**Hull-cleaning underwater ROV**

**Who and why**
- We run our own hull-care crews in harbours. Slime raises a ship's fuel use, and divers are slow and costly. The crews need a tethered swimming robot that brushes slime off while the ship floats.
- 60 robots a year, all for our own fleet.

**Work**
- Cleans steel, aluminium and GRP hulls, flat bottoms first.
- Presses its brushes on with up to 60 N in all.
- Brushes a path at least 380 mm wide.
- Works in a 0.5 m/s current from any side, for 6 hours at a stretch.
- Shows the pilot the hull above, both sides, and the way ahead with distances, in dark water.

**Limits**
- Sea water, 30 m deep, IP68; watertight parts proven at 4.5 bar from outside.
- At most 650 × 560 × 300 mm with brushes and tether plug, to fit our transport case.
- At most 18 kg in air.
- With its drives off, it floats just at the surface, right way up.

**Must fit**
- Our surface supply: 120 V DC, 4 A, isolated.
- Our tether: 60 m long, 7 mm thick, with two 0.75 mm² cores that also carry data, four fine wires and a strength member.
- The robot is hauled out by the tether: 450 N with snatch.

**Safety and service**
- The stop button ashore cuts every drive, even when the data link is dead.
- Crews change brushes and propellers on the quay with hand tools, without opening anything watertight.

**Cost and maker**
- Aim: €10,000 a robot, parts and labour.
- Built by a small precision machine shop. Tooling money covers one dedicated tool besides simple jigs that the shop makes itself; two fitters do all assembly.

## Design

**1. What the water and the hull ask for**

- Brushing: 60 N over the whole brush, pressed upward under a flat bottom.
- Current: a body of 570 × 267 mm seen from the side, at 0.5 m/s and a drag coefficient of 1, feels ½ × 1025 × 0.152 × 0.25 = 19.5 N, taken as 20 N. The whole tether across it feels ½ × 1025 × 0.007 × 60 × 0.25 = 54 N, and the robot holds about half, 27 N.
- Depth: 0.45 MPa on every watertight wall.
- Hauling out: 450 N on one point astern.
- Power: the tether's cores are 2 × 60 m × 0.0175 / 0.75 = 2.8 Ω. At 4 A they drop 11 V, so 435 W arrive.

**2. Thrust holds it to the hull**

Magnets would press without using power, but GRP and aluminium rule them out. Thrusters must press instead. Two vertical ones could give 60 N, but could not control both pitch and roll. I use four, 288 mm apart across and 160 mm along, between the brushes. Each gives 15 N while brushing.

Two thrusters pointing straight ahead would leave nothing against the 20 N from the side. Four level ones, toed 34°, cover surge, sway and yaw. Sideways each needs 20 / (4 × sin 34°) = 9 N, or with the tether's drag up to 47 / (4 × sin 34°) = 21 N.

I size all eight alike for 45 N, an estimate to be tested. The ideal jet for that takes √(45³ / (4 × 1025 × 0.0042)) = 73 W; the motor gives 0.5 N m × 367 rad/s = 183 W at 3,500 rpm. The propeller sits directly on a flooded outrunner, so there is no gearbox or shaft seal. It runs 1 mm from the duct.

**3. Two rollers that cancel each other**

One roller carrying 60 N at a friction coefficient of 0.5 would push the robot along with 30 N all the time. Two rollers, 460 mm apart and turning against each other, cancel that push.

Each carries 30 N at a radius of 48.5 mm. Even at a friction coefficient of 1 it needs 1.5 N m. A 0.1 N m motor through 30:1 at 75 % gives 2.25 N m; less 0.25 N m for the seals, 2.0 N m remain. The gearbox is rated for 3 N m.

The drive is 127 mm long. Outboard of one end it would make the robot at least 628 × 570 mm, too big for the 650 × 560 mm limit either way round. It therefore lies inside the roller, in an aluminium tube held by a centre post, and its shaft leaves at both ends through two lip seals each. The price is three bare lanes, at the post and at the two end supports.

The rollers therefore lie 20 mm off the middle, to opposite sides, and each brushes the other's lanes. Their friction of 15 N each then turns the robot with 15 × 0.04 = 0.6 N m. Against that each level thruster, at a lever of 0.24 m, gives 0.6 / (4 × 0.24) = 0.6 N. The carriers' ends pass 3 mm over the thrusters' cowls.

**4. A flat pressure housing under the foam**

Boards and battery need a room of 124 × 252 × 99 mm. A round tube over that section needs a 159 mm bore, and would take the 50 mm above the lid where the foam lies. A box low in the belly keeps weight low and foam high.

Flat walls must be thick. The 5 mm floor, clamped across 124 mm, sees 0.5 × 0.45 × 124² / 5² = 138 MPa at 4.5 bar; 4 mm would see 216 MPa, too near the yield of 6061-T6, about 240 MPa. Stainless steel would add about 3.7 kg for some 0.7 litres of metal, and break the 18 kg limit.

A tower on the lid takes three cameras up through the foam. Two more look ahead, 63 mm apart, to measure distance, and one in each flank looks up and 31° outward. Two headlamps, two skid bars and a rear bridge light the hull.

**5. Power for six hours, and a stop that needs no data**

A converter turns 120 V into 25 V, up to 400 W. At the end of 60 m it gives about 390 W. Brushing takes the drives about 13 A, or 325 W (an estimate); computer, modem, cameras and all lights take up to 15 + 3 + 7 + 42 = 67 W. A 194 Wh battery adds peaks only; alone it would last about half an hour. The converter's 44 W go through the housing wall into the sea.

All ten motors at their ratings would take (8 × 22 V × 12 A + 2 × 24 V × 5 A) / 25 V = 94 A from the supply. The controllers hold the sum to 60 A, which spares the battery and cables.

The stop button opens a 40 mA loop in the tether's fine wires. A relay then opens the switch ahead of both driver boards, with no software in the way.

**6. One mould, and otherwise only jigs**

The cost aim and the single tool decide the processes.

- Duct nozzle: eight to a robot, 480 a year, so it gets the mould, in polycarbonate. Its halves part on the axis and two side cores meet in the throat. Twelve guard holes let one nozzle serve every mounting angle.
- Shells, cowls, skids, brackets, propellers and motor bases: PA12, printed from powder. Thin curved walls and left and right versions need no tools.
- Housing, lid, camera pod's housing and face, roller carriers: milled 6061-T6, hard anodised.
- End and side plates: laser cut, then drilled.
- Drive tubes, caps, retainers, side cameras' cans: turned.
- Brush cores: turned polypropylene, drilled for nylon tufts.
- Buoyancy foam: milled or turned from rigid closed-cell stock.
- Bought: motors, gearboxes, bearings, seals, glass domes, cameras, computer, battery, connectors.

Three zinc anodes protect the housing and the aluminium bonded to it.

**7. Leads that a wet hand can change**

Apart from the tether, every outside lead to the housing ends in a 13 mm plug on a bulkhead connector. Neighbouring connectors stand 28 mm apart, which leaves 15 mm for a finger. Motor, lamp and signal plugs have different keys. Ten connectors face ahead and nine astern, beside the larger tether connector. Holes and slots pass each plug, so no lead is cut to change a module. The tether's strength member is tied to an M6 eye, so the plug carries no pull.

**8. Order of assembly**

1. Build lamps, roller drives and camera pod; leak-test the drives and the pod.
2. Fit connectors, driver boards, converter, battery, tray and upper boards to the housing; close the lid and test under vacuum.
3. Add end plates, deck foam, vertical thrusters and side shells.
4. Fit light bridge, level thrusters, rollers, deck and skids.
5. Plug in the upper leads, fit the camera pod, plug in the lowest row and the tether.
6. Trim in the tank with up to eight steel plates, then close the belly.

**9. Service on the quay**

- Brushes: one end screw frees the end brush and two screws free the support; then the bush's journal and the inner brush slide off.
- Propeller: three guard screws, two propeller screws, out through the mouth.

**10. Check against the brief**

- All three hull materials: it holds to each, as nothing relies on magnetism; whether the tufts clean each without harming its coating is to be tested.
- 60 N of brush force: 15 N of an estimated 45 N per vertical thruster; to be tested.
- Path of 380 mm: met. Each roller brushes about 430 mm, and both together 430 + 40 = 470 mm. In line, they would leave lanes of 17, 12 and 12 mm unbrushed; shifted 20 mm to opposite sides, each brushes the other's lanes. 40 − 17 = 23 mm to spare over the 460 mm between them allow 2.8° of drift, and beyond that passes must overlap.
- 0.5 m/s current: 9 N needed per level thruster, up to 21 N with the tether's drag, and 0.6 N more against the rollers' turning; to be tested.
- Six hours: with all lights on, brushing would take 392 W, 4 W more than the 388 W that the converter may give. While brushing, the controller must therefore hold the lights to half, which isn't in the model yet: 392 − 21 = 371 W. It must also keep the charger off, which takes up to 24.6 V × 2.5 A = 62 W. The 17 W to spare are only 5 % of the estimated 325 W, so this is to be tested along with the shorter view. They don't cover the whole tether across the current: at 21 N instead of 9 N, the level thrusters' ideal jets alone take 4 × (23.2 − 6.5) = 67 W more. How much tether may lie across it for six hours has to be worked out.
- Views: the hull above, both flanks and the way ahead have cameras and light; how far they see to the sides and in murky water, and how well the front pair measures distance, is to be tested.
- 30 m, IP68, 4.5 bar: the floor holds on paper; housing, lid, camera pod, side cameras' cans, domes, roller drives and seals to be tested.
- Size: met, 570 × 541 × 267 mm against 650 × 560 × 300 mm.
- Mass: met at an estimated 15 kg against 18 kg.
- Floats right way up: to be tested. Buoyancy acts only about 4 mm above the mass, so righting is weak: 15 × 9.81 × 0.004 = 0.6 N m at most.
- Supply and tether: voltage, cores and wires fit; the data link beside the converter's noise is to be tested. The 4 A limit is missed: peaks pass it, as the converter can then give 400 W instead of 390 W. Its output must be capped at 15.5 A × 25 V = 388 W, and the cap tested.
- 450 N on the eye: met for a pull straight astern, as when the robot hangs from it. The stern plate bends between standoffs 128 mm apart and sees 64 MPa at its lead slot. One M4 standoff carrying everything would see 51 MPa. A pull across the eye is to be tested.
- Stop: the circuit needs no data link; to be tested. There are no brakes, so the drives coast.
- Brush and propeller change: met.
- €10,000: not costed. Printed shells, one shared nozzle and bought motors serve it. Parts must be priced before release, and assembly timed to show whether two fitters can build 60 a year.

Two more trade-offs. A single ring at each end of a duct would leave gaps of about 10 mm, which let a finger through to the blades. Two rings on thin bars leave less than 6 mm, at least 15 mm from the blades; ISO 13857 asks for 10 mm there. They cover over a quarter of the water's way; what thrust and power they cost, and how soon loosened slime clogs them, is to be tested. The brushes stay open, so crews must still stop the robot before handling it; the buyer has yet to say whether that is enough. Peak thrust also tilts the printed motor base and takes about a quarter of the propeller's tip gap, an estimate to be tested.

One bought part is still open: the converter's maker has to say whether its output can be capped at 15.5 A, or whether it must be exchanged for one that can. The model that follows has the uncapped converter; this must be settled before release.

design.py (build123d, millimetres) builds the pieces and their assembly, and ends with product, the parts list, where each made piece names the folder of its shop programs. Its other words: bodies: what moves as one, the first standing still; joins: how the copies of a body hold; joints: a tree, each at 0 in the pose drawn; couples: gears, screws, belts and cables; cables: drawn only; order: each copy with the way it comes from, and how far; show: about six seconds of the product at work; yearly: how many are made in a year; spec: the ratings, loads, sizes and flows of such a product; drives: what moves each axis; tools: tool points with their payload; balances: it walks, flies, swims or balances. Part 1 of 5:

FILE: design.py
"""Free-swimming hull-grooming robot: two roller brushes, eight thrusters, stereo cameras.

x runs along the rollers, y aft, z up toward the brushes; the skid feet stand on z = 0.
"""
import functools
import math

from build123d import *


BASE = (Align.CENTER, Align.CENTER, Align.MIN)
HANG = (Align.CENTER, Align.CENTER, Align.MAX)
SIDES = (-1, 1)
CORNERS = [(-1, -1), (1, -1), (-1, 1), (1, 1)]  # front left, front right, rear left, rear right
PITCH = {2: 0.4, 3: 0.5, 4: 0.7, 5: 0.8, 6: 1.0, 10: 1.5}  # metric coarse
CLEAR = {2: 2.4, 3: 3.4, 4: 4.5, 5: 5.5, 6: 6.6, 10: 10.2}  # clearance holes
FINE_PITCH = 1.0  # of the connectors
SINK = 2.24  # countersunk head over thread diameter, ISO 10642
PILOT, FINE_PILOT = 2.3, 1.9  # for thread-forming screws: 2.9 in nylon, 2.2 in polycarbonate
M3_DEEP, M4_DEEP, PLATE_TAP = 7, 9.5, 4.8  # blind threads; the last is M3 in an 8 mm plate
FINE_GROOVE = (2.2, 1.15)  # width and depth for a 1.5 mm O-ring
WALL = 2.5  # sintered shells
GAP = 0.3  # between sintered pieces

# Axes
ROLLER_X, ROLLER_Y, ROLLER_Z = -20, 230, 216  # x is the front roller's; the rear one lies to the other side, so that each brushes the other's bare lanes
WELL_X, WELL_Y, WELL_Z = 144, 80, 184  # mouths of the vertical thrusters
DUCT_X, DUCT_Y, DUCT_Z, TOE = 130, 240, 94, 34  # mouths of the vectored thrusters
WELL_CLOCK, DUCT_CLOCK = 15, 45  # guard struts, from the mounting pad

# Thruster: mouth at z = 0, tail toward -z, mounting pad on +x
NOZZLE_R, WAIST_R, THROAT_R, MOUTH_R = 50, 46, 43.5, 48.3
NOZZLE_TOP, NOZZLE_TAIL, GUARD_SEAT, GUARD_R = -4, -79, -14, 48
GUARD_RIM = GUARD_R - 0.4  # room for the scatter of sintering and moulding
GUARD_SCREW_R, GUARD_FOOT, GUARD_HOLES, GUARD_PILOT, BAND_R = 46, 6, 12, 8.5, 48.3  # the guard is screwed into three of a ring of holes in the nozzle's band
POD_R, POD_TOP, POD_TAIL, STRUT_R = 24, 3, -89, 37
GUARD_RINGS, GUARD_BARS, GUARD_Z = (30.8, 38.7), (40, 80, 160, 200, 280, 320), (-8, -67.5)  # radii, angles, and z at mouth and tail: gaps under 6 keep fingers off the blades
PAD_X, PAD_W, PAD_L, PAD_Z = 60, 20, 28, -50
PAD_HOLES = [(y, PAD_Z + z) for y in (-5.5, 5.5) for z in (-8, 8)]
FOOT_R, FOOT_Z, FOOT_T, FOOT_ANGLES = 46.4, -72, 4.5, (0, 120, 240)
PROP_R, PROP_PITCH, PROP_TOP, PROP_MID = 42.5, 90, -22, -39
BELL_R, BELL_TOP, BELL_END, BELL_SCREW_R = 21, -25, -54, 12
STATOR_R, STATOR_TOP, STATOR_END, TUBE_R = 17.5, -32, -56, 6
HUB_END, CAP_SCREW_R, COLLAR_Z, BUSH_SEAT = -70, 15, -77.2, 7
LEAD_D, LEAD_R, THIN_D, TETHER_D = 4.5, 13, 2.2, 7  # jacketed leads
BEND = 3 * LEAD_D + 0.5
PLUG_D, PLUG_WAY, LEAD_SLOT = 13, 14.5, LEAD_D + 1  # a lead's moulded plug, a hole that passes it, and a slot that takes the lead from the side
HUB_WAY = (15, 13.8)  # radius and size of the plug's hole in the motor base
HUB_RIBS, HUB_RIB_T, HUB_RIB_Z, HUB_RIB_DRAIN = (-120, -45, 45, 120), 3, (HUB_END + 3, STATOR_END - 1.5), 4  # at two struts, and on both sides of that hole

# Cowl of a vectored thruster, in the thruster's frame with y up
COWL_TAIL = -74
COWL_PROFILE = [(55.3, -2.5), (57.7, -16), (58, -32), (55.5, -54), (51.8, COWL_TAIL), (47.5, -94)]
LOBE_ANGLE, LOBE_LEAD, LOBE_R, LOBE_Z = 145, 60, 69, -30
LOBE_FACING, LOBE_TILT, LOBE_ROUND, LOBE_BLEND, COWL_FLAT = 128, 23, 2.5, 5, 54
LOBE_ROWS = [(42, 32, -36, 9, -78), (54, 24, -33, 6, -72), (66, 18, -33, 4, -65), (82, 11.5, -35, 3, -56)]  # radius; nose's radius and z; tail's radius and z
SENSOR_D, SENSOR_L, SENSOR_LIP = 11, 10, (9.6, 1.2)  # the range sensor, and bore and thickness of the lip that it lies behind
LUG, LUG_T = (51, 32), 8
SADDLE_W, SADDLE_Z, SADDLE_T = 46, (-72, -17), 11  # where cowl and bracket meet, and the bracket's thickness there
SADDLE_HOLES = [(s * 17, z) for s in SIDES for z in (-27, -63)]
CLIP_ANGLE, CLIP_R, CLIP_Z = -62, 52.7, -76.5  # holds the skid's lead behind the cowl
SKID_SCREW, SKID_SEAT = (186, 182), 36  # x and y of the screws, z of the cowls' tabs

# Roller, along its own z
CORE_R, CORE_BORE, CORE_FROM, CORE_TO, CORE_HUB = 31.5, 48.4, 7, 134, 68
END_R, END_FROM, END_DOME = 27.5, 141, 195
HUB_R, CORE_POCKET, END_POCKET = 10, (CORE_BORE / 2, 58), (20.2, 48)  # outer radius and depth of the floats' pockets round the hubs
TUFT_ROWS, TUFT_PITCH, TUFT_TWIST, TUFT_D, TUFT_ROOT = 8, 9.5, 11.25, 4, 5.5
TUFT_LENGTHS = {"Inner tuft": 17, "End tuft": 21, "Shoulder tuft": 26, "Tip tuft": 33}
SUPPORT_X, SUPPORT_T, SUPPORT_R, SUPPORT_W, SUPPORT_FOOT, SUPPORT_BORE = 135, 4, 30, 36, (8, 4), 18
SUPPORT_SCREW, SUPPORT_HOLE, SUPPORT_TAP = 11, 4.8, 7.5  # coarse holes, so that the journal sets the support before it is tightened
COLLAR_R, COLLAR_W, COLLAR_STEP, COLLAR_FLAT, POST_W, POST_SCREW = 30, 11, (1.2, 0.6), 26, 50, 10
POST_PIN, POST_PIN_SEAT, POST_TAP = (6, 40), 5, 12.2  # spring pins round the post's screws locate tube, post and carrier
DRIVE_R, DRIVE_BORE, DRIVE_L, DRIVE_WEB = 23, 40.05, 58, 9
CAP_IN, CAP_OUT, CAP_RING, CAP_SCREW, CAP_SPIGOT, CAP_GROOVE = 42, 63.5, 47.5, 54, 39.96, (2.6, 1.5)
CAP_ANGLES, CAP_TAP, END_TAP = (30, 150, 270), 6.5, 12.5
CAP_STEP, CAP_RELIEF = 51, 0.6  # from there on the tube is wider, so that the O-ring passes the screws' holes
SEAL_D, SEAL_W, SEAL_Z, TRACK_D, SEAT_END = 22, 7, 49, 11, 47.5  # two seals in each cap, on a track that the bearing passes without touching
TEST_PORT, TEST_TAP, TEST_BORE = (0, 15.5), 6, 2  # each cap's port for the vacuum test
POTTING_D, POTTING_DEPTH, WIRE_HOLE = 7, 12, 4.5  # the lead's way
STACK_Z, GEAR_L, GEAR_RATIO, SLEEVE_SPAN, SLEEVE_BORE = -32, 30, 30, (-36, 19), 13
SHAFT_D, STUB_D, SHAFT_END, JOURNAL_D, K5 = 12, 10, 190, 15.94, 0.006  # K5: what a bearing seat on a shaft is over size
DRIVE_KEY, BRUSH_KEYS, CORE_KEYWAY, END_BORE = 32, (121.5, 155.5), (3.05, 1.4), 13  # keyways D10, so that the brushes slide off by hand
END_SEAT = SHAFT_END + 0.4  # the washer stands off the shaft's end, so the end screw clamps hubs and journal
SHOULDER = CORE_HUB - 1  # a shim ring lies between it and the hub

# Frame
PLATE_Y, PLATE_T, PLATE_W, PLATE_Z = 183, 6, 160, (76, 151)
PERFORATION_Z, PERFORATION_PITCH = 113, 18.3
CARRIER_T, CARRIER_X, CARRIER_FRONT, CARRIER_TAB = 8, ROLLER_X + 139, 248, 268
CARRIER_Z, SUPPORT_SCREW_Z = PLATE_Z[1] + CARRIER_T, PLATE_Z[1] + CARRIER_T / 2
FACE_Y = PLATE_Y + PLATE_T
GUSSET_X, GUSSET_T, GUSSET_SCREW_Y, GUSSET_SCREW_Z = 66, 10, (199, 222), (138, 123)
GUSSET_STEPS, GUSSET_TAP = (20, 10), 7.2  # from the end plate to the seats of its two screws
BRACKET_X, BRACKET_Z, BRACKET_T, BRACKET_SEAT = 75.5, (106, 83), 16, 14
EAR_X, EAR_Z = 64.5, 94.5
ROD_X, ROD_Z = (59.5, 64), (83, 113)
BRACE_AT, BRACE_T, BRACE_PIN, BRACE_SEAT = (73.5, 114.5), 6, (4, 16), 6  # each bracket's brace sits on a dowel in the housing's flange
SIDE_PLATE_T, SIDE_SCREW_Y, SIDE_SCREW_Z = 4, (-131, -14, 14, 131), 115
KEEL_W, TENON_Y, TENON_W, TONGUE_X, TONGUE_T = 66, 16, 20, (73, 104), 5  # the side plate's tenons hold the shell's floor
TRIM, TRIM_Z, TRIM_COUNT = (132, 16, 3), 33, (2, 6)  # plates, fore and aft, that set buoyancy and pitch
TRIM_DROP, TRIM_EAR = 4, 13  # they hang under the lowest plugs, by two ears
ANODE_Y, ANODE_Z, ANODE_SEAT, ANODE_TAP = 133, 93, 6, 7.5  # the housing's own anodes

# Pressure housing
HOUSING_Z, HOUSING_FLOOR, HOUSING_WALL, END_WALL, FLANGE_T = (18, 122), 5, 4, 6, 14  # it lies in the belly, under the foam
ROOM_X, ROOM_Y, ROOM_R, FLANGE_X, FLANGE_Y, COLUMN_X = 62, 126, 14, 80, 143, 53
WALL_X, WALL_Y, FLOOR_Z = ROOM_X + HOUSING_WALL, ROOM_Y + END_WALL, HOUSING_Z[0] + HOUSING_FLOOR
LID_T, GROOVE_OUT, GROOVE_W, GROOVE_DEPTH = 6, 3.8, 2.8, 1.55
LID_Z = HOUSING_Z[1] + LID_T
TOWER_H, TOWER_R, TOWER_WALL = 50, 25, 3  # the lid's tower takes the deck cameras up through the foam
TOWER_Z = LID_Z + TOWER_H
LID_SCREWS = [(sx * 73, sy * y) for sx, sy in CORNERS for y in (38, 82, 124)] + [(sx * 26, sy * 137) for sx, sy in CORNERS]
PORT_PITCH, LOW_ROW, MIDDLE_ROW, TOP_ROW = 28, 37, 61.5, 86  # staggered, so that a finger of 15 goes all round each plug's sleeve
PORT_HEAD, PORT_BARREL, PORT_L = 5, 13, 20
KEY_CODES, PORT_KEY = {"motor": 150, "lamp": 110, "signal": 70}, (1.2, 3)  # angle between the two keys, so that a plug enters only its own kind; their width and length
BAY_Y, LANE = WALL_Y + PORT_L + BEND + 0.5, LEAD_D + 1  # where leads turn into the plugs, and from one lead to the next
FLOOR_PORT = (14, 117)  # the vent plug astern and, turned round, the depth sensor ahead
NECK_AT, NECK_D, NECK_L, NECK_BORE, NECK_FLATS = (-33, 92), 20, FACE_Y + 2 - WALL_Y, 7.5, (17, 22, 36)  # it takes the tether's connector out through the stern plate; across the flats, their start and end
NECK_THREAD, NECK_STUD, NECK_TAP, NECK_RELIEF, NECK_GROOVE = 12, 8, 10, (10.4, 1.5), 6.8  # M12 x 1 at both ends; the relief's diameter and width; inner radius of the O-rings' grooves
TETHER_THREAD, TETHER_BARREL, TETHER_PLUG_L = 16, (8, 20), 98  # M16 x 1, and from where to where; the plug's bend restrictor ends astern of the brush
BOSS_H, BOSS_D, BOSSES = 8, 7, [(sx * 30, sy * y) for sx, sy in CORNERS for y in (41, 98)]
BELLY_SCREWS = [(sx * ROD_X[0], sy * 136.5) for sx, sy in CORNERS]

# Electronics
BOARD_T, TALL_STANDOFF, SHORT_STANDOFF, TRAY_T = 1.6, 50, 6, 2
DRIVER_Z = FLOOR_Z + BOSS_H
TRAY_Z = DRIVER_Z + BOARD_T + TALL_STANDOFF
UPPER_Z = TRAY_Z + TRAY_T + SHORT_STANDOFF
BOARD_W, BOARD_Y, BOARD_HOLES = 106, (36.5, 112), [(x, y) for x, y in BOSSES if y > 0]
SOCKET_X, MOTOR_SOCKET_Y, SIGNAL_SOCKET_Y = (-40, -20, 0, 20, 40), 102, 106
TETHER_SOCKET, OUTPUT_SOCKET, INPUT_SOCKET = (42, SIGNAL_SOCKET_Y), (-17, 45), (-9.5, 54)  # on the power board: the tether, and the converter's 25 V and 120 V
OUTPUT_PINS, INPUT_PITCH = (5, 2), 3.96  # the first: pitch and hole
TAB_X, TAB_Y, TAB_L, TAB_H, GAP_PAD = ROOM_X - 2.2, 69.5, 56, 22, (2.5, 54, 16)  # the tray's tabs lead the units' heat into the walls
BOARD_PAD, BOARD_PAD_Y = (88, 14, 10), 86  # leads the bridges' heat into the floor
BATTERY, BATTERY_PAD_T, CHEEK_PAD = (113, 72, 56), 5, (50, 34, 8)
BUS_Y, BUS_PITCH, FEED_Y, BATTERY_SOCKET = 43, 7.2, 65, (43, 43)
BUS_HOLE, MOTOR_PINS = 3.6, (4.2, 2)  # the last: pitch and hole
MODEM_X, LINK_X, CROSS_X, CHARGER_SOCKET = 11.5, 20, -43, (-35.5, 51.5)  # where leads are plugged in on top of the upper boards
COMPUTER, COMPUTER_Y, COMPUTER_HOLES = (87, 46, 22), -69.5, [(sx * 39, sy * 19) for sx, sy in CORNERS]
CONVERTER, CONVERTER_AT, CONVERTER_HOLES = (58, 37, 13), (75, 62.5), [(-23.6, -13), (23.6, 13)]  # y and z on the left wall, which the sea cools
CONVERTER_FOIL, CONVERTER_TAP, SEALED_HOLE = 0.2, 7, 3.2
MODEM, MODEM_AT, MODEM_HOLES = (42, 42, 14), (31, 69.5), [(-17, -17), (17, 17)]
CHARGER, CHARGER_AT, CHARGER_HOLES = (34, 46, 12), (-24, 0), [(0, -18), (0, 18)]

# Deck and side shells
DECK_Z, DECK_T, CROWN_FROM, CROWN_DROP = 186.5, 3, 88, 6.5
SEAM_MID, SEAM_END, SEAM_Y = 71, 88, 146
APRON = (150, 178, 162)  # where the deck starts to fall, and y and z of its front edge
SHELL_IN, SHELL_LOW, SHELL_ROUND = 86, 117, 4
SHELL_ROWS = [(112, 210, 141, 60), (130, 219, 146, 66), (148, 222.5, 148, 69), (165, 217.5, 146.5, 67), (180, 205, 141, 62), (190, 194, 136, 57)]  # z, outboard x, end y, corner radius
SCOOP_AT, SCOOP_TILT, SCOOP_ROUND = (191, 0, 166), 31, 2
DECK_SCREWS = [(sx * 57, sy * 138) for sx, sy in CORNERS]
LEDGE_Y, LEDGE_SCREWS = 56, [(sx * 57, sy * 67.5) for sx, sy in CORNERS]
SHELL_SCREWS = [(sx * 73, sy * 112) for sx, sy in CORNERS]
FLOOR_LUG_X, FLOOR_SCREW_X, FLOOR_SCREW = 207.3, 213.4, (92, 125)
FLOOR_PLAN, FLOOR_LOW = (205, 137, 54), 104  # outboard x, end y, corner radius
SIDE_FOAM, FOAM_STEP, FOAM_DIP = (202.5, 66, 181.5), (147, 138), (155, 28)  # outboard x, end y, top; x and z, then x and y under the side camera
FOAM_SLOT, FOAM_WELL, FOAM_GROOVE = (13, 115), (123, 174), (56, 5)  # width and floor for the lead, and x of the hole where it leaves its plug; width and depth for the screws' heads
CORNER_FOAM, CORNER_FOAM_Z, COLLAR_H = (209, 141, 62), 134.5, 12  # outboard x, end y, corner radius; its underside; the wells' collars, under which it is glued
COLLAR_ROOM = (NOZZLE_R + WALL + 0.5, WELL_Z - COLLAR_H - 0.5)  # radius and floor of the side foam's step under each collar
DECK_FOAM, DECK_FOAM_STEP, FOAM_WAY, LEAD_GROOVE = (79.5, 182), (-164, 161), 15, (8, 7)  # half width and length; y and z of its step under the apron; slots for posts and plugs; grooves for the side cameras' leads
DECK_FOAM_PADS = [(-108, 96, 82), (98, 100, 42)]  # y, width and length: these bear on the deck
BELLY_FOAM, BELLY_FOAM_Z = (236, 64, 19), 66  # a slab on each flank of the housing, and its middle
FLUE, FLUE_Y, KEY_HOLE = (74, 6), 74, 8  # behind it the water rises past the converter and the tray's pads; holes reach the converter's screws
SIDE_LEAD, SIDE_TRUNK = [(FLANGE_X + 8, 0), (68, 0), (0, 110)], (-PORT_PITCH / 2, BAY_Y + LANE)  # over the lid the side cameras' leads join in a moulded fork, and run on as one
BUMPER_AT, BUMPER = (99, 0), (30, 12, 4)
RECESS = [(25, 76), (68, 5), (25, -66), (-25, -66), (-68, 5), (-25, 76)]
TOP_DOMES = [(0, 47), (-30, 0), (30, 0)]
GRILLE_T, GRILLE_SLOT, GRILLE_WEB, GRILLE_SCREWS = 1, (4.5, 1.2), 1.2, [(-31, 33), (31, 33), (0, -22)]
SMALL_DOME, FRONT_DOME = (16.5, 16.5, 44), (20, 10, 51)  # radius, height, retainer's diameter
PORT_PLATE, PORT_DEPTH, LENS_BORE, LENS_SCREW = 8, 4, 20.5, 13
DOME_FLANGE, DOME_PLAY, CUSHION_T, CUSHION_GAP = (3, 2), 0.2, 1, 0.8  # width and thickness of a dome's flange; the rubber washer on it, as cut and as squeezed
RING_PITCH, RING_RELIEF, RING_PROUD, SPANNER_HOLE = 0.75, (0.2, 1.2), 0.8, (2, 1.2)  # front and side retainers are screwed in with a pin spanner; depth and width of the thread's relief
DECK_RING, RING_SCREW_R, RING_TAP = (49, 1.5), 21.9, 5.2  # diameter and thickness of a deck retainer's flange, which four screws hold
DECK_SEAT = 2 * (SMALL_DOME[0] + DOME_FLANGE[0] + DOME_PLAY)

# Lights
LED_COUNT, LED_PITCH, BAR_L, BAR_W, BAR_DEPTH = 40, 5.4, 222, 10, 4.5
BAR_RIM = (1.2, 0.6)  # width and height of the rim round a skid's light bar
BAR_LEAD_X, BAR_HOLE = BAR_L / 2 - 6, 6
STRIP, STRIP_LED, BAR_PIP, BAR_BED = (220, 8, 1), (4.4, 6, 1.2), (2.4, 0.8), 2.8  # the strip lies on pips in a bed of black resin, this deep
BRIDGE_Y, BRIDGE_TOP, BRIDGE_LOW, BRIDGE_BAR = (146.5, 175), 200, 178.3, (152.8, 192.3, 47)  # the bar: y, z, slope
BRIDGE_FOOT, BRIDGE_SCREWS = (84, 120), [(s * 74, 137) for s in SIDES]  # half width and front edge of its foot under the deck
LAMP_POD = (152, 156, 64, 37)  # x, y, length, width
POD_LAMPS = [((135, 154, 201.5), (-0.45, -0.22, 0.86)), ((168.5, 154.5, 204.5), (0.27, -0.1, 0.96))]
REFLECTOR_R, REFLECTOR_H, LENS_T = 11.5, 9, 3
CUP_R, CUP_DEPTH, LED_BOARD, LAMP_WIRE_R, LAMP_WIRE_HOLE = 6.75, 6.5, (13, 1), 5.2, 2.5  # the LED's metal-core board lies on the cup's floor, and its wires pass beside it
SPLICE, SPLICE_CUP = (-PORT_PITCH, BAY_Y, BRIDGE_LOW + 9.5), (28, 10, 12.5)  # the bridge's wires meet their lead in a cup of resin
HEADLAMP_AT, HEADLAMP_TILT, HEADLAMP_LEAN, HEADLAMP_PITCH, HEADLAMP_T, HEADLAMP_R = (195.4, -252, 45.5), 25, 13, 27.4, 19, 13
HEADLAMP_SCREW = 8.7

# Skid: sections across it, each of six corners (x, z) from the inner bottom round the outside
SKID_MID = [(198, 4.5), (209, 3.5), (215, 16), (217.5, 40.5), (205, 50.5), (193, 51)]
SKID_TAIL = [(194, [(177, 18), (183, 17), (187, 24), (189, 33), (187, 42), (177, 42)]),
             (180, [(181, 9), (190, 7), (196, 16), (197, 32), (193, 46), (179, 46)]),
             (156, [(191, 6), (201, 5), (207, 17), (208, 37), (200, 49.5), (186, 50)]),
             (122, SKID_MID)]
SKID_NOSE = [(-142, [(197, 5), (209, 3.5), (214.5, 16), (214.5, 31), (205, 40), (193, 40)]),
             (-178, [(196, 7), (207, 4.5), (213, 15), (213, 31), (204, 40), (189, 39)]),
             (-215, [(191, 12), (203, 8), (210, 18), (211, 33), (204, 43), (187, 43)]),
             (-255, [(184, 19), (196, 16), (205, 26), (210, 40), (205, 51), (188, 51)])]
SKID_STEP, SKID_PORT, BELLY_PORT = -131, (-160, 26), (-161, 67.5)  # where its top drops; y and z where its lead leaves it and enters the belly
SKID_HEEL = (150, 46.5)  # y and z of the step down to its tail
SKID_PORT_L, NOSE_PORT = 24, (5, -11)  # the lead's plug is drawn in by a hole behind the headlamp, and out by a slot
SKID_FOOT, SKID_FOOT_X, SKID_FOOT_Y, SKID_LIE = (32, 7, 6), 203.5, (-163, 83), 45

# Camera pod, in its face's frame: z out of the face
CAMERA_AT, CAMERA_TILT, STEREO_BASE = (0, -242, 70), 30, 63
CAMERA_R, CAMERA_H, CAMERA_FACE_T, CAMERA_DEPTH, CAMERA_ROOM = 33, 57, 8, 32, 18.5
CAMERA_SCREWS = [(sx * 52, sy * 20) for sx, sy in CORNERS]
CAMERA_MOUNTS, FACE_SCREW_SEAT, POD_TEST_PORT = [(-57.5, 0), (57.5, 0)], 3, (16, -10)
BEZEL, BEZEL_ROUND, COVER_DEPTH, COVER_BACK = 5.2, 2.5, 58, (14, 1.6)
BELLY_BOW, BELLY_Z, BELLY_R = 69.5, (8, 75.5), 14
CHIN_T, CHIN_RIB = 3.5, (-153, 23)  # thickness of the chin's frame and of the rib behind it; the rib's y and top
BILGE_X, BILGE_SLOPE = 60, 30  # the bottom rises outward from there
BELLY_X, BELLY_SWELL, BELLY_PAD, BELLY_LIE, PUMP_HOLE = 88, (185, 120), 4, 35, 15


def sin(angle):
    return math.sin(math.radians(angle))


def cos(angle):
    return math.cos(math.radians(angle))


def well_plane(sx, sy):
    return Plane((sx * WELL_X, sy * WELL_Y, WELL_Z), (-sx, 0, 0), (0, 0, 1))


def duct_plane(sx, sy):
    return Plane((sx * DUCT_X, sy * DUCT_Y, DUCT_Z), (-sx * cos(TOE), -sy * sin(TOE), 0), (-sx * sin(TOE), sy * cos(TOE), 0))


def headlamp_plane(sx):
    x, y, z = HEADLAMP_AT
    return Plane((sx * x, y, z), (1, 0, 0), (0, -cos(HEADLAMP_TILT), sin(HEADLAMP_TILT))) * Rot(0, 0, -sx * HEADLAMP_LEAN)


def skid_bar_plane(sx):
    (x0, z0), (x1, z1) = SKID_MID[3:5]
    return Plane((sx * (x0 + x1) / 2, 0, (z0 + z1) / 2), (0, 1, 0), (sx * (z1 - z0), 0, x0 - x1))


def pod_lamp_planes():
    return [Plane((sx * x, y, z), z_dir=(sx * u, v, w)) for sx in SIDES for (x, y, z), (u, v, w) in POD_LAMPS]


CONVERTER_PLANE = Plane((-ROOM_X, *CONVERTER_AT), (0, 1, 0), (-1, 0, 0))
CAMERA_PLANE = Plane(CAMERA_AT, (1, 0, 0), (0, -cos(CAMERA_TILT), sin(CAMERA_TILT)))
SCOOP_PLANE = Plane(SCOOP_AT, (0, 1, 0), (sin(SCOOP_TILT), 0, cos(SCOOP_TILT)))
BRIDGE_PLANE = Plane((0, *BRIDGE_BAR[:2]), (1, 0, 0), (0, -sin(BRIDGE_BAR[2]), cos(BRIDGE_BAR[2])))
LOBE_PLANE = Plane((LOBE_R * cos(LOBE_ANGLE), LOBE_R * sin(LOBE_ANGLE), LOBE_Z), (-sin(LOBE_FACING), cos(LOBE_FACING), 0),
                   (cos(LOBE_FACING) * cos(LOBE_TILT), sin(LOBE_FACING) * cos(LOBE_TILT), sin(LOBE_TILT)))


# Features that many pieces share

def turned(*profile):
    """A body of revolution about z, from (radius, z) corners."""
    with BuildPart(mode=Mode.PRIVATE) as body:
        with BuildSketch(Plane.XZ):
            Polygon(*profile, align=None)
        revolve(axis=Axis.Z)
    return body.part


def block(x, y, z):
    """A box between two values on each axis."""
    return Solid.make_box(abs(x[1] - x[0]), abs(y[1] - y[0]), abs(z[1] - z[0]), Plane((min(x), min(y), min(z))))


def facing(at, way):
    return Plane(at, z_dir=way).location


def tap_drill(d):
    return round(d - PITCH[d], 1)


def tapped(d, depth):
    """A blind tapped hole below z = 0, with its deeper core hole."""
    core, deep = tap_drill(d) / 2, depth + 2 * PITCH[d]
    return turned((0, 0), (d / 2, 0), (d / 2, -depth), (core, -depth), (core, -deep), (0, -deep))


def sunk(d, depth):
    """A countersunk clearance hole below z = 0."""
    head, hole = SINK * d / 2, CLEAR[d] / 2
    return turned((0, 0), (head, 0), (hole, hole - head), (hole, -depth), (0, -depth))


def bored(d, depth, head=0, above=0):
    """A plain hole below z = 0, with room for a screw's head above."""
    return turned((0, -depth), (d / 2, -depth), (d / 2, 0), *([(head / 2, 0), (head / 2, above), (0, above)] if head else [(0, 0)]))


def cut(tool, places):
    with Locations(*places):
        add(tool, mode=Mode.SUBTRACT)


def mirrored(piece, plane):
    with BuildPart() as other:
        add(piece)
        mirror(about=plane, mode=Mode.REPLACE)
    return other.part


# Thruster

def nozzle_skin():
    """The nozzle's outside, as a solid."""
    return turned((0, NOZZLE_TOP), (NOZZLE_R - 0.4, NOZZLE_TOP), (NOZZLE_R, NOZZLE_TOP - 0.4), (NOZZLE_R, GUARD_SEAT - 0.7), (BAND_R, GUARD_SEAT - 2.2), (BAND_R, GUARD_SEAT - GUARD_PILOT - 1),
                  (WAIST_R + 0.3, GUARD_SEAT - 13), (WAIST_R, PROP_MID), (WAIST_R + 0.2, -57), (NOZZLE_R - 1, -64), (NOZZLE_R, NOZZLE_TAIL + 4), (NOZZLE_R, NOZZLE_TAIL + 0.6), (NOZZLE_R - 0.6, NOZZLE_TAIL), (0, NOZZLE_TAIL))


def make_nozzle():
    with BuildPart(mode=Mode.PRIVATE) as bore:
        with BuildSketch(Plane.XZ):
            with BuildLine():
                flare = ThreePointArc((MOUTH_R - 0.5, NOZZLE_TAIL), (THROAT_R + 1.3, -64), (THROAT_R + 0.2, -50))
                Polyline(flare @ 1, (THROAT_R, PROP_MID), (THROAT_R + 0.45, GUARD_SEAT), (GUARD_R - 0.1, GUARD_SEAT), (GUARD_R + 0.1, NOZZLE_TOP - 0.4), (GUARD_R + 0.5, NOZZLE_TOP), (0, NOZZLE_TOP), (0, NOZZLE_TAIL), flare @ 0)
            make_face()
        revolve(axis=Axis.Z)
        with Locations((0, 0, FOOT_Z)), PolarLocations(FOOT_R, 3):  # ribs that take the motor base's screws
            Cone(2.4, 2.7, 22, align=BASE, mode=Mode.SUBTRACT)
    with BuildPart() as nozzle:
        with BuildSketch(Plane.YZ.offset(PAD_X)):  # mounting pad
            with Locations((0, PAD_Z)):
                RectangleRounded(PAD_W - 0.6, PAD_L - 0.6, 3.7)
        extrude(amount=THROAT_R - PAD_X, taper=-1)
        with BuildSketch(Plane.YZ.offset(PAD_X)):  # cored between the inserts
            with Locations((0, PAD_Z)):
                Rectangle(PAD_W - 4.6, 8)
                Rectangle(3.2, PAD_L - 4.6)
        extrude(amount=THROAT_R - PAD_X, taper=1, mode=Mode.SUBTRACT)
        cut(turned((0, 0), (1.99, 0), (1.96, -5), (1.7, -16), (0, -16)), [facing((PAD_X, y, z), (1, 0, 0)) for y, z in PAD_HOLES])  # M3 inserts
        add(nozzle_skin())
        add(bore.part, mode=Mode.SUBTRACT)
        with BuildSketch(Plane.XY.offset(FOOT_Z)):  # seats for the motor base's feet
            with PolarLocations(FOOT_R, 3):
                Rectangle(12, 7 + GAP)
        extrude(amount=-10, taper=-1, mode=Mode.SUBTRACT)
        cut(turned((0, 0), (FINE_PILOT / 2 + 0.05, 0), (FINE_PILOT / 2 - 0.05, -9), (0, -9)), [Rot(0, 0, a) * facing((FOOT_R, 0, FOOT_Z), (0, 0, -1)) for a in FOOT_ANGLES])
        with Locations((0, 0, GUARD_SEAT)), PolarLocations(GUARD_SCREW_R, GUARD_HOLES, WELL_CLOCK):
            Cone(FINE_PILOT / 2 - 0.05, FINE_PILOT / 2 + 0.05, GUARD_PILOT, align=HANG, mode=Mode.SUBTRACT)
    return nozzle.part


def guard_bars(z, end):
    """Two rings, braced by thin bars so that a finger can't spread them."""
    with BuildPart(mode=Mode.PRIVATE) as bars:
        with Locations((0, 0, z)):
            for r in GUARD_RINGS:
                Torus(r, 1.1)
        with Locations(*[Rot(0, 0, angle) for angle in GUARD_BARS]):
            add(block((POD_R - 1.5, end), (-1, 1), (z - 2, z + 2)))
    return bars.part


def make_mouth_guard():
    with BuildPart() as guard:
        with BuildSketch(Plane.XZ) as pod:
            Polygon((0, POD_TOP), (POD_R, POD_TOP - 1), (POD_R, PROP_TOP + 1.5), (0, PROP_TOP + 1.5), align=None)
            fillet(pod.vertices().sort_by_distance((POD_R, POD_TOP, 0))[0], 13)
        revolve(axis=Axis.Z)
        with BuildSketch(Plane.YZ):
            with Locations((0, GUARD_SEAT + 4.7)):
                SlotOverall(8, 3.2, rotation=90)
        strut = extrude(amount=GUARD_RIM - 0.8, mode=Mode.PRIVATE)
        with PolarLocations(0, 3):
            add(strut)
        add(turned((THROAT_R + 0.45, GUARD_SEAT), (GUARD_RIM - 0.5, GUARD_SEAT), (GUARD_RIM - 0.2, GUARD_SEAT + 0.4), (GUARD_RIM, NOZZLE_TOP), (GUARD_RIM - 1.2, NOZZLE_TOP)))
        with BuildSketch(Plane.XY.offset(GUARD_SEAT)):  # the struts' feet
            with PolarLocations(GUARD_SCREW_R, 3):
                RectangleRounded(8, 9, 3)
            Circle(GUARD_RIM - 0.5, mode=Mode.INTERSECT)
        extrude(amount=GUARD_FOOT)
        with Locations((0, 0, GUARD_SEAT + GUARD_FOOT)), PolarLocations(GUARD_SCREW_R, 3):  # the screws lie in slots, which are open to the rim
            Cylinder(1.2, GUARD_FOOT, align=HANG, mode=Mode.SUBTRACT)
            Box(4, 2.4, GUARD_FOOT, align=(Align.MIN, Align.CENTER, Align.MAX), mode=Mode.SUBTRACT)
            Box(5, 5, GUARD_FOOT, align=BASE, mode=Mode.SUBTRACT)
        add(guard_bars(GUARD_Z[0], GUARD_RIM - 1.1))
        with BuildSketch(Plane.XZ) as room:
            Polygon((0, POD_TOP - 2), (POD_R - 2, POD_TOP - 3), (POD_R - 2, PROP_TOP), (0, PROP_TOP), align=None)
            fillet(room.vertices().sort_by_distance((POD_R, POD_TOP, 0))[0], 11)
        revolve(axis=Axis.Z, mode=Mode.SUBTRACT)
        Cylinder(1, 10, mode=Mode.SUBTRACT)  # lets the air out
    return guard.part


def make_guard_float():  # rigid closed-cell foam, glued into the guard's pod
    r, low = POD_R - 2.05, PROP_TOP + 3
    with BuildPart() as core:
        with BuildSketch(Plane.XZ) as side:
            Polygon((1.5, POD_TOP - 3), (r, POD_TOP - 3), (r, low), (1.5, low), align=None)
            fillet(side.vertices().sort_by_distance((POD_R, POD_TOP, 0))[0], 11)
        revolve(axis=Axis.Z)
    return core.part


def make_motor_base():
    with BuildPart() as base:
        add(turned((BUSH_SEAT / 2, HUB_END), (POD_R, HUB_END), (POD_R, STATOR_END - 1), (POD_R - 2, STATOR_END - 1), (POD_R - 2, HUB_END + 3), (TUBE_R + 2, HUB_END + 3),
                   (TUBE_R + 2, STATOR_END), (TUBE_R - GAP / 2, STATOR_END), (TUBE_R - GAP / 2, STATOR_TOP - 0.5), (TUBE_R - 0.5, STATOR_TOP), (BUSH_SEAT / 2, STATOR_TOP)))
        with BuildSketch(Plane.XZ):
            Polygon((POD_R - 1, STATOR_END - 2), (POD_R - 1, HUB_END + 0.5), (POD_R + 1, HUB_END + 0.5), (STRUT_R, FOOT_Z - FOOT_T), (THROAT_R + 1, FOOT_Z - FOOT_T),
                    (THROAT_R + 1, FOOT_Z), (THROAT_R - 0.5, FOOT_Z), (THROAT_R - 2, FOOT_Z + 5), align=None)
        strut = extrude(amount=2, both=True, mode=Mode.PRIVATE)
        with PolarLocations(0, 3):
            add(strut)
        with Locations((0, 0, FOOT_Z)), PolarLocations(FOOT_R, 3):
            Cylinder(3.5, FOOT_T, align=HANG)
            Cylinder(1.3, FOOT_T, align=HANG, mode=Mode.SUBTRACT)
        add(guard_bars(GUARD_Z[1], GUARD_RINGS[1] + 0.5))
        with Locations(*[(0, s * CAP_SCREW_R, HUB_END) for s in SIDES]):
            Cylinder(3.3, 11, align=BASE)
            Cylinder(PILOT / 2, 9, align=BASE, mode=Mode.SUBTRACT)
        with BuildSketch(Plane.XZ):  # ribs hold the stator's tube square, so that the propeller keeps its tip gap; water drains under them
            low, top = HUB_RIB_Z
            Polygon((TUBE_R, low), (POD_R - 1, low), (POD_R - 1, top), (TUBE_R, top), align=None)
            with Locations((LEAD_R, low)):
                Circle(HUB_RIB_DRAIN / 2, mode=Mode.SUBTRACT)
        rib = extrude(amount=HUB_RIB_T / 2, both=True, mode=Mode.PRIVATE)
        with Locations(*[Rot(0, 0, angle) for angle in HUB_RIBS]):
            add(rib)
        for x, d in (HUB_WAY, (-LEAD_R, LEAD_D + 1.2)):  # the way of the lead and its plug, and a drain
            with Locations((x, 0, HUB_END)):
                Cylinder(d / 2, 4, align=BASE, mode=Mode.SUBTRACT)
    return base.part


def make_tail_cap():
    with BuildPart() as cap:
        for inset, mode in ((0, Mode.ADD), (2, Mode.SUBTRACT)):
            with BuildSketch(Plane.XZ) as side:
                Polygon((0, HUB_END), (0, POD_TAIL + inset), (POD_R - inset, POD_TAIL + 1 + inset), (POD_R - inset, HUB_END), align=None)
                fillet(side.vertices().sort_by_distance((POD_R, POD_TAIL, 0))[0], 13 - inset)
            revolve(axis=Axis.Z, mode=mode)
        with Locations(*[(0, s * CAP_SCREW_R, HUB_END) for s in SIDES]):
            Cylinder(4.3, 15.5, align=HANG)
        cut(bored(3.2, 4, 6, 20), [facing((0, s * CAP_SCREW_R, HUB_END - 2.5), (0, 0, -1)) for s in SIDES])
        with BuildSketch(Plane.YZ.offset(LEAD_R - 3)):  # the lead's way
            with Locations((0, HUB_END)):
                SlotOverall(2 * BEND + LEAD_D + 1, LEAD_D + 1.2, rotation=90)
        extrude(amount=POD_R, mode=Mode.SUBTRACT)
    return cap.part


def make_right_propeller():
    with BuildPart(mode=Mode.PRIVATE) as blade:
        for r, chord, thick in ((13, 30, 3), (24, 38, 2.6), (34, 44, 2), (PROP_R + 1, 45, 1.6)):
            with BuildSketch(Plane.YZ.offset(r)):
                with Locations((0, PROP_MID)):
                    SlotOverall(chord, thick, rotation=math.degrees(math.atan2(PROP_PITCH, 2 * math.pi * r)))
        loft()
        Cylinder(PROP_R, 200, mode=Mode.INTERSECT)
    with BuildPart() as propeller:
        add(turned((0, PROP_TOP), (POD_R - 1.5, PROP_TOP), (POD_R - 0.5, PROP_TOP - 1), (POD_R - 0.5, STATOR_END), (0, STATOR_END)))
        with PolarLocations(0, 3, 60):
            add(blade.part)
        add(turned((0, BELL_TOP), (BELL_R + 0.15, BELL_TOP), (BELL_R + 0.15, STATOR_END + 0.6), (BELL_R + 0.7, STATOR_END), (0, STATOR_END)), mode=Mode.SUBTRACT)
        cut(bored(CLEAR[3], 4), [(s * BELL_SCREW_R, 0, PROP_TOP) for s in SIDES])
    return propeller.part


def make_left_propeller():
    return mirrored(make_right_propeller(), Plane.XZ)


def make_thruster_stator():  # nine wound teeth, potted in epoxy
    with BuildPart() as stator:
        add(turned((TUBE_R, STATOR_END), (STATOR_R - 1.5, STATOR_END), (STATOR_R, STATOR_END + 2), (STATOR_R, STATOR_TOP - 2), (STATOR_R - 1.5, STATOR_TOP), (TUBE_R, STATOR_TOP)))
        with Locations((0, 0, STATOR_END)), PolarLocations(STATOR_R, 9, 20):
            Box(3, 1.5, STATOR_TOP - STATOR_END, align=BASE, mode=Mode.SUBTRACT)
    return stator.part


def make_thruster_bell():  # twelve magnets in an iron ring, on a 5 mm stainless shaft
    with BuildPart() as bell:
        add(turned((0, BELL_TOP), (BELL_R - 0.5, BELL_TOP), (BELL_R, BELL_TOP - 0.5), (BELL_R, BELL_END), (STATOR_R + 0.5, BELL_END), (STATOR_R + 0.5, BELL_TOP - 5), (5, BELL_TOP - 5),
                   (5, STATOR_TOP + 1.1), (2.48, STATOR_TOP + 1.1), (2.48, COLLAR_Z - 0.5), (2, COLLAR_Z - 1), (0, COLLAR_Z - 1)))
        with Locations((0, 0, BELL_END)), PolarLocations(STATOR_R + 0.5, 12):
            Box(3, 1.2, BELL_TOP - BELL_END - 7, align=BASE, mode=Mode.SUBTRACT)
        cut(bored(3, 5), [(s * BELL_SCREW_R, 0, BELL_TOP) for s in SIDES])
    return bell.part


def make_shaft_collar():  # DIN 705 A5
    with BuildPart() as collar:
        add(turned((2.5, 0), (5, 0), (5, 6), (2.5, 6)))
        cut(bored(3, 5), [facing((6, 0, 3), (1, 0, 0))])
    return collar.part


def cowl_skin(grow=0.0):
    with BuildPart(mode=Mode.PRIVATE) as skin:
        with BuildSketch(Plane.XZ):
            with BuildLine():
                side = Spline(*[(r + grow, z) for r, z in COWL_PROFILE])
                lip = TangentArc(side @ 0, (MOUTH_R + 3.6, grow), tangent=-(side % 0))
                Polyline(lip @ 1, (0, grow), (0, COWL_PROFILE[-1][1]), side @ 1)
            make_face()
        revolve(axis=Axis.Z)
    return skin.part


def headlamp_outline(grow=0.0):
    with BuildSketch(mode=Mode.PRIVATE) as outline:
        SlotCenterToCenter(HEADLAMP_PITCH, 2 * (HEADLAMP_R + grow), rotation=90)
    return outline.sketch


def sensor_bore():
    """The range sensor is pushed up from inside the cowl against a lip, so its lead passes no hole."""
    r, (mouth, lip), deep = SENSOR_D / 2 + 0.15, SENSOR_LIP, 44
    return turned((0, 0), (SENSOR_D / 2 - 0.2, 0), (mouth / 2, -0.4), (mouth / 2, -lip), (r, -lip), (r, -deep), (0, -deep))


@functools.cache
def make_left_cowl():
    """At the front left and, turned round, at the rear right."""
    inward = duct_plane(-1, -1).location.inverse()
    tab = (inward * Pos(-SKID_SCREW[0], -SKID_SCREW[1], SKID_SEAT)).position
    with BuildPart(mode=Mode.PRIVATE) as lobe:
        for r, nose, middle, tail, end in LOBE_ROWS:
            with BuildSketch(Plane.YZ.rotated((0, 0, LOBE_ANGLE + 1)).offset(r)):
                with BuildLine():
                    lean = math.degrees(math.asin((nose - tail) / (middle - end)))
                    front, back = CenterArc((0, middle), nose, -lean, 180 + 2 * lean), CenterArc((0, end), tail, 180 + lean, 180 - 2 * lean)
                    Line(front @ 1, back @ 0)
                    Line(back @ 1, front @ 0)
                make_face()
        loft()
        split(bisect_by=LOBE_PLANE, keep=Keep.BOTTOM)
        split(bisect_by=Plane(LOBE_PLANE * Pos(0, -15, 0) * Rot(62, 0, 0)), keep=Keep.BOTTOM)
        fillet([e for e in lobe.edges() if math.hypot(e.center().X, e.center().Y) > MOUTH_R and any(e in f.edges() for f in lobe.faces().filter_by(GeomType.PLANE))], LOBE_ROUND)
    with BuildPart() as cowl:
        add(cowl_skin())
        add(lobe.part)
        fillet(cowl.edges(Select.NEW), LOBE_BLEND)
        split(bisect_by=Plane.XY.offset(COWL_TAIL), keep=Keep.TOP)
        with BuildSketch(Plane.XY.offset(-LUG_T)) as lug:
            Polygon((LUG[0] + 5.5, LUG[1] + 7), (30, 45), (40, 20), (53.5, 2), align=None)
            fillet(lug.vertices().sort_by_distance((*LUG, 0))[0], 5)
        extrude(amount=LUG_T - 1.2, dir=(0, 0, 1))
        with BuildSketch(Plane.XZ.offset(-tab.Y)):  # tab for the skid
            with Locations((tab.X, tab.Z + 12)):
                SlotCenterToCenter(24, 14, rotation=90)
            with Locations((tab.X, tab.Z)):  # its root is wider
                Polygon((7, 0), (15, 11), (7, 24), (-7, 24), (-15, 11), (-7, 0), align=None)
        extrude(amount=-11)
        add(block((-34, -22), (-49, -34), (-73, -60)))  # bumper above the skid
        with BuildSketch(Plane.YZ.offset(PAD_X)):  # saddle for the bracket
            with Locations((0, sum(SADDLE_Z) / 2)):
                RectangleRounded(SADDLE_W, SADDLE_Z[1] - SADDLE_Z[0], 4)
        extrude(amount=-18)
        clip = Rot(0, 0, CLIP_ANGLE) * Pos(CLIP_R, 0, CLIP_Z)
        with Locations(clip):
            add(block((-4, 4.8), (-4, 4), (-1.9, 12)))
        cut(bored(LEAD_D + 0.4, 12), [clip * facing((0, 6, 0), (0, 1, 0))])
        with BuildSketch(Plane.XZ):  # bore and mouth
            with BuildLine():
                mouth = ThreePointArc((MOUTH_R + 3.4, 0.1), (MOUTH_R + 1.1, -1.1), (MOUTH_R, NOZZLE_TOP + 0.6))
                Polyline(mouth @ 1, (MOUTH_R, NOZZLE_TOP), (NOZZLE_R + GAP, NOZZLE_TOP), (NOZZLE_R + GAP, -100), (0, -100), (0, 0.1), mouth @ 0)
            make_face()
        revolve(axis=Axis.Z, mode=Mode.SUBTRACT)
        add(block((45, 70), (-PAD_W / 2 - GAP, PAD_W / 2 + GAP), (-90, PAD_Z + PAD_L / 2 + GAP)), mode=Mode.SUBTRACT)  # slot for the nozzle's pad
        add(block((LUG[0] - 4.3, 70), (LUG[1] - 4.3, LUG[1] + 4.3), (-LUG_T - 13, -LUG_T)), mode=Mode.SUBTRACT)  # room for the bracket's boss
        add(block((-25, 55), (COWL_FLAT, 70), (-90, 0)), mode=Mode.SUBTRACT)  # flat under the roller carrier
        cut(bored(3.2, LUG_T, 6.2, 8), [(*LUG, -LUG_T + 3.5)])
        cut(bored(5, 7.3), [facing(tab, (0, -1, 0))])  # M4 insert
        cut(bored(4, 7), [facing((PAD_X, y, z), (1, 0, 0)) for y, z in SADDLE_HOLES])  # M3 inserts
        cut(sensor_bore(), [LOBE_PLANE.location])
        with Locations(Rot(0, 0, LOBE_LEAD)):  # way of the sensor's lead
            add(block((40, NOZZLE_R + 3.2), (-2, 2), (-90, LOBE_Z - 6)), mode=Mode.SUBTRACT)
        add(extrude(Plane(inward * headlamp_plane(-1)).offset(3) * headlamp_outline(2), -HEADLAMP_T - 7, mode=Mode.PRIVATE), mode=Mode.SUBTRACT)  # dimple at the headlamp
    return cowl.part


def make_right_cowl():
    return mirrored(make_left_cowl(), Plane.XZ)


@functools.cache
def make_left_bracket():
    """Holds the front left thruster by its pad, and its cowl by saddle and lug; it hooks round the end plate's edge and is braced on the housing. Drawn in place."""
    duct = duct_plane(-1, -1)
    spot = lambda x, z: tuple(duct.from_local_coords((x, 0, z)))[:2]
    edge, back, tail = -PLATE_W / 2, PAD_X + SADDLE_T, SADDLE_Z[0] + 3
    with BuildPart() as bracket:
        with BuildSketch(Plane.XY.offset(DUCT_Z - SADDLE_W / 2)):
            Polygon((-BRACKET_X + 4.2, -FACE_Y), (-BRACKET_X + 4.2, -FACE_Y - BRACKET_T), spot(PAD_X, -5), spot(PAD_X, tail), spot(back, tail), spot(back, -23),
                    (edge, -PLATE_Y), (edge, -FACE_Y), align=None)
        extrude(amount=SADDLE_W, dir=(0, 0, 1))
        with Locations(duct.location):
            add(block((PAD_X, PAD_X + 7), (10, LUG[1] + 4), (-LUG_T - 12, -LUG_T)))
            add(block((LUG[0] - 4, PAD_X + 7), (LUG[1] - 4, LUG[1] + 4), (-LUG_T - 12, -LUG_T)))
        (pin_x, pin_z), boss = BRACE_AT, BRACE_PIN[1] - BRACE_SEAT + 2
        with BuildSketch(Plane.XY.offset(pin_z)):  # the brace takes the moment of thrust and skid off the screws
            Polygon((4.5 - pin_x, -FLANGE_Y), (edge, -FLANGE_Y), spot(back, tail + 6), spot(PAD_X + 2, tail + 6), spot(PAD_X + 2, -28), spot(back, -28), (4.5 - pin_x, -FLANGE_Y - boss), align=None)
        extrude(amount=BRACE_T, dir=(0, 0, 1))
        with Locations(facing((-pin_x, -FLANGE_Y, pin_z), (0, 1, 0))):
            Box(9, 9, boss, align=HANG)
            Cylinder(BRACE_PIN[0] / 2 + 0.05, boss - 1.5, align=HANG, mode=Mode.SUBTRACT)
        cut(bored(PILOT, 10), [duct * Pos(*LUG, -LUG_T)])
        cut(bored(CLEAR[3], SADDLE_T), [duct.location * facing((back, y, z), (1, 0, 0)) for y, z in PAD_HOLES + SADDLE_HOLES])
        cut(bored(CLEAR[4], BRACKET_T, 9.6, 20), [facing((-BRACKET_X, -FACE_Y - BRACKET_SEAT, z), (0, -1, 0)) for z in BRACKET_Z])
    return bracket.part


def make_right_bracket():
    return mirrored(make_left_bracket(), Plane.YZ)

def make_range_sensor():
    with BuildPart() as sensor:
        add(turned((0, -SENSOR_L), (SENSOR_D / 2, -SENSOR_L), (SENSOR_D / 2, 0), (4.2, 0), (3.6, -1.3), (2.2, -1.3), (1.6, -0.6), (0, -0.4)))
    return sensor.part


# Roller

def radial(angle, z, r, rise=0):
    """A place on a core, its z pointing out; with rise, on the dome."""
    return Rot(0, 0, angle) * Pos(r * cos(rise), 0, z + r * sin(rise)) * Rot(0, 90 - rise, 0)


def inner_tufts():
    """Eight chevrons; every other one is half a pitch further along, so that the tufts' tracks close up."""
    middle = (CORE_FROM + CORE_TO) / 2 - TUFT_PITCH / 4
    return [radial(360 * row / TUFT_ROWS - abs(k) * TUFT_TWIST + 14, middle + (k + row % 2 / 2) * TUFT_PITCH, CORE_R) for row in range(TUFT_ROWS) for k in range(-6, 7)]


def spiral(angle, step):
    """A place on an end core, so many pitches from its dome; a negative step lies on the dome."""
    along = step * TUFT_PITCH
    return radial(angle - step * TUFT_TWIST, END_DOME - max(along, 0), END_R, round(math.degrees(max(-along, 0) / END_R)))


def end_tufts():
    """Eight spirals, staggered likewise, which run on over the dome, by the name of their tufts."""
    rows = [360 * row / TUFT_ROWS for row in range(TUFT_ROWS)]
    return {"End tuft": [spiral(a, k - row % 2 / 2) for row, a in enumerate(rows) for k in range(6)],
            "Shoulder tuft": [radial(a + TUFT_TWIST, END_DOME, END_R, 22) for a in rows],
            "Tip tuft": [radial(a + 2 * TUFT_TWIST, END_DOME, END_R, 43) for a in rows] + [radial(a + 4 * TUFT_TWIST, END_DOME, END_R, 64) for a in rows[::2]]}


def keyway(shaft, width, top, span):
    return block((0, shaft / 2 + top), (-width / 2, width / 2), span)


def float_pocket(pocket):
    """A ring-shaped pocket round a hub, below z = 0."""
    r, depth = pocket
    return turned((HUB_R, 0), (HUB_R, -depth), (r, -depth), (r, 0))


def make_inner_core():
    """Its sleeve hangs by a web in the middle of its length on a long hub."""
    bore = STUB_D / 2 + 0.05
    with BuildPart() as core:
        add(turned((CORE_BORE / 2 + 1, CORE_FROM), (CORE_R - 1, CORE_FROM), (CORE_R, CORE_FROM + 1), (CORE_R, CORE_TO - 1), (CORE_R - 1, CORE_TO), (bore, CORE_TO),
                   (bore, CORE_HUB), (CORE_BORE / 2, CORE_HUB), (CORE_BORE / 2, CORE_FROM + 1)))
        cut(float_pocket(CORE_POCKET), [(0, 0, CORE_TO)])
        add(keyway(STUB_D, *CORE_KEYWAY, (CORE_HUB, CORE_TO)), mode=Mode.SUBTRACT)
        cut(bored(TUFT_D, TUFT_ROOT), inner_tufts())
    return core.part


def make_end_core():
    bore, mouth = STUB_D / 2 + 0.05, END_BORE / 2
    with BuildPart() as core:
        with BuildSketch(Plane.XZ):
            with BuildLine():
                dome = RadiusArc((END_R, END_DOME), (mouth, END_DOME + math.sqrt(END_R ** 2 - mouth ** 2)), -END_R)
                Polyline(dome @ 1, (mouth, END_SEAT), (bore, END_SEAT), (bore, END_FROM), (END_R - 1, END_FROM), (END_R, END_FROM + 1), dome @ 0)
            make_face()
        revolve(axis=Axis.Z)
        cut(float_pocket(END_POCKET), [facing((0, 0, END_FROM), (0, 0, -1))])
        add(keyway(STUB_D, *CORE_KEYWAY, (END_FROM, END_SEAT)), mode=Mode.SUBTRACT)
        cut(bored(TUFT_D, TUFT_ROOT), sum(end_tufts().values(), []))
    return core.part


def make_float(pocket):  # rigid closed-cell foam, 0.4 tight in its core's pocket
    (r, depth), bore = pocket, HUB_R + 0.25
    with BuildPart() as ring:
        add(turned((bore, -0.5), (bore, -depth), (r - 0.5, -depth), (r + 0.2, 3 - depth), (r + 0.2, -0.5)))
    return ring.part


def make_tuft(length):
    """A bundle of nylon filaments, doubled and stapled into its hole; it spreads toward the tip."""
    with BuildPart() as tuft:
        add(turned((0, -TUFT_ROOT), (TUFT_D / 2, -TUFT_ROOT), (TUFT_D / 2, 0), (TUFT_D / 2 + 0.4 + length / 50, length), (0, length)))
        with BuildSketch(Plane.XZ):
            Polygon((0, 0.6 * length), (0.25, length), (-0.25, length), align=None)
        parting = extrude(amount=5, both=True, mode=Mode.PRIVATE)
        with PolarLocations(0, 2, 30, 180):
            add(parting, mode=Mode.SUBTRACT)
    return tuft.part


DRIVE_LEAD_R = 16.5  # where the lead turns into the motor's room


def make_drive_tube():
    """Motor and gearbox are bonded into it; its collar is the pale ring in the roller's middle. The bottom is -y."""
    r, mouth, half = DRIVE_BORE / 2, DRIVE_BORE / 2 + CAP_RELIEF, COLLAR_W / 2
    edge = [(COLLAR_R, half - COLLAR_STEP[0]), (COLLAR_R - COLLAR_STEP[1], half - COLLAR_STEP[0]), (COLLAR_R - COLLAR_STEP[1], half)]
    with BuildPart() as tube:
        add(turned((mouth + 0.3, -DRIVE_L), (DRIVE_R, -DRIVE_L), (DRIVE_R, -half), *[(x, -z) for x, z in reversed(edge)], *edge,
                   (DRIVE_R, half), (DRIVE_R, DRIVE_L), (mouth + 0.3, DRIVE_L), (mouth, DRIVE_L - 0.5), (mouth, CAP_STEP), (r, CAP_STEP - 1.7),
                   (r, DRIVE_WEB + 2), (13.5, DRIVE_WEB + 2), (12.995, DRIVE_WEB + 1.5), (12.995, -DRIVE_WEB), (11.5, -DRIVE_WEB),
                   (11.5, -DRIVE_WEB - 2), (r - 1.2, -DRIVE_WEB - 2), (r - 1.2, STACK_Z + 8), (r, STACK_Z + 8), (r, 1.7 - CAP_STEP), (mouth, -CAP_STEP), (mouth, 0.5 - DRIVE_L)))
        add(block((-COLLAR_R, COLLAR_R), (-COLLAR_R - 1, -COLLAR_FLAT), (-half, half)), mode=Mode.SUBTRACT)
        for tool in (tapped(4, POST_TAP), bored(POST_PIN[0], POST_PIN_SEAT)):
            cut(tool, [facing((s * POST_SCREW, -COLLAR_FLAT, 0), (0, -1, 0)) for s in SIDES])
        cut(bored(POTTING_D, POTTING_DEPTH), [facing((0, -COLLAR_FLAT, 0), (0, -1, 0))])  # the lead is potted here
        cut(bored(WIRE_HOLE, DRIVE_WEB + 2), [facing((0, -DRIVE_LEAD_R, -DRIVE_WEB - 2), (0, 0, -1))])
        cut(sunk(3, 4), [radial(a, s * CAP_SCREW, DRIVE_R - 0.1) for s in SIDES for a in CAP_ANGLES])
        cut(bored(3 * SINK, 0.3), [radial(a, s * CAP_SCREW, DRIVE_R + 0.2) for s in SIDES for a in CAP_ANGLES])
    return tube.part


def make_drive_cap():
    r, root, near, far = CAP_SPIGOT / 2, CAP_SPIGOT / 2 - CAP_GROOVE[1], CAP_RING - CAP_GROOVE[0] / 2, CAP_RING + CAP_GROOVE[0] / 2
    with BuildPart() as cap:
        add(turned((11, CAP_IN), (r - 0.6, CAP_IN), (r, CAP_IN + 1.5), (r, near), (root, near), (root, far), (r, far), (r, CAP_STEP), (r + CAP_RELIEF, CAP_STEP + 1), (r + CAP_RELIEF, DRIVE_L),
                   (DRIVE_R, DRIVE_L), (DRIVE_R, CAP_OUT - 0.5), (DRIVE_R - 0.5, CAP_OUT), (SEAL_D / 2 + 0.4, CAP_OUT), (SEAL_D / 2, CAP_OUT - 1), (SEAL_D / 2, SEAL_Z), (9, SEAL_Z), (9, CAP_IN + 5),
                   (10.505, CAP_IN + 5), (10.505, CAP_IN + 0.5)))  # bearing seat H7: the cap slides over the outer ring
        for tool in (tapped(3, TEST_TAP), bored(TEST_BORE, CAP_OUT - CAP_IN)):
            cut(tool, [(*TEST_PORT, CAP_OUT)])
        cut(tapped(3, CAP_TAP), [radial(a, CAP_SCREW, r + CAP_RELIEF) for a in CAP_ANGLES])
    return cap.part


def make_rotor_sleeve():  # two bearing seats in the middle; magnets and gearbox are glued on its ends
    (start, end), seat = SLEEVE_SPAN, (17 + K5) / 2
    with BuildPart() as sleeve:
        add(turned((SLEEVE_BORE / 2, start), (8.1, start), (8.48, start + 0.4), (8.48, -DRIVE_WEB - 0.5), (seat, -DRIVE_WEB), (seat, 5 - DRIVE_WEB), (9.8, 5 - DRIVE_WEB), (9.8, DRIVE_WEB - 5),
                   (seat, DRIVE_WEB - 5), (seat, DRIVE_WEB), (8.48, DRIVE_WEB + 0.5), (8.48, end - 0.4), (8.1, end), (SLEEVE_BORE / 2, end)))
    return sleeve.part


SHAFT_KEYS = [(DRIVE_KEY, SHAFT_D, 4, 10, 2.5)] + [(s * z, STUB_D, 3, 32, 1.8) for s in (1, -1) for z in BRUSH_KEYS]  # z, shaft, width, length, depth: DIN 6885
CLIP_GROOVE = (11.5, 1.1)  # DIN 471


def make_roller_shaft():
    r, track, stub, groove = (SHAFT_D + K5) / 2, TRACK_D / 2, STUB_D / 2, CLIP_GROOVE[0] / 2
    half = [(r, CAP_IN - CLIP_GROOVE[1]), (groove, CAP_IN - CLIP_GROOVE[1]), (groove, CAP_IN), (r, CAP_IN), (r, SEAT_END - 0.5), (track, SEAT_END), (track, SHOULDER - 1), (track - 0.2, SHOULDER), (stub, SHOULDER),
            (stub, SHAFT_END - 0.5), (stub - 0.5, SHAFT_END), (0, SHAFT_END)]
    with BuildPart() as shaft:
        add(turned(*[(x, -z) for x, z in reversed(half)], *half))
        for z, d, width, length, depth in SHAFT_KEYS:
            with BuildSketch(Plane.YZ.offset(d / 2 - depth)):
                with Locations((0, z)):
                    SlotOverall(length, width, rotation=90)
            extrude(amount=5, mode=Mode.SUBTRACT)
        cut(tapped(6, END_TAP), [facing((0, 0, s * SHAFT_END), (0, 0, s)) for s in SIDES])
    return shaft.part
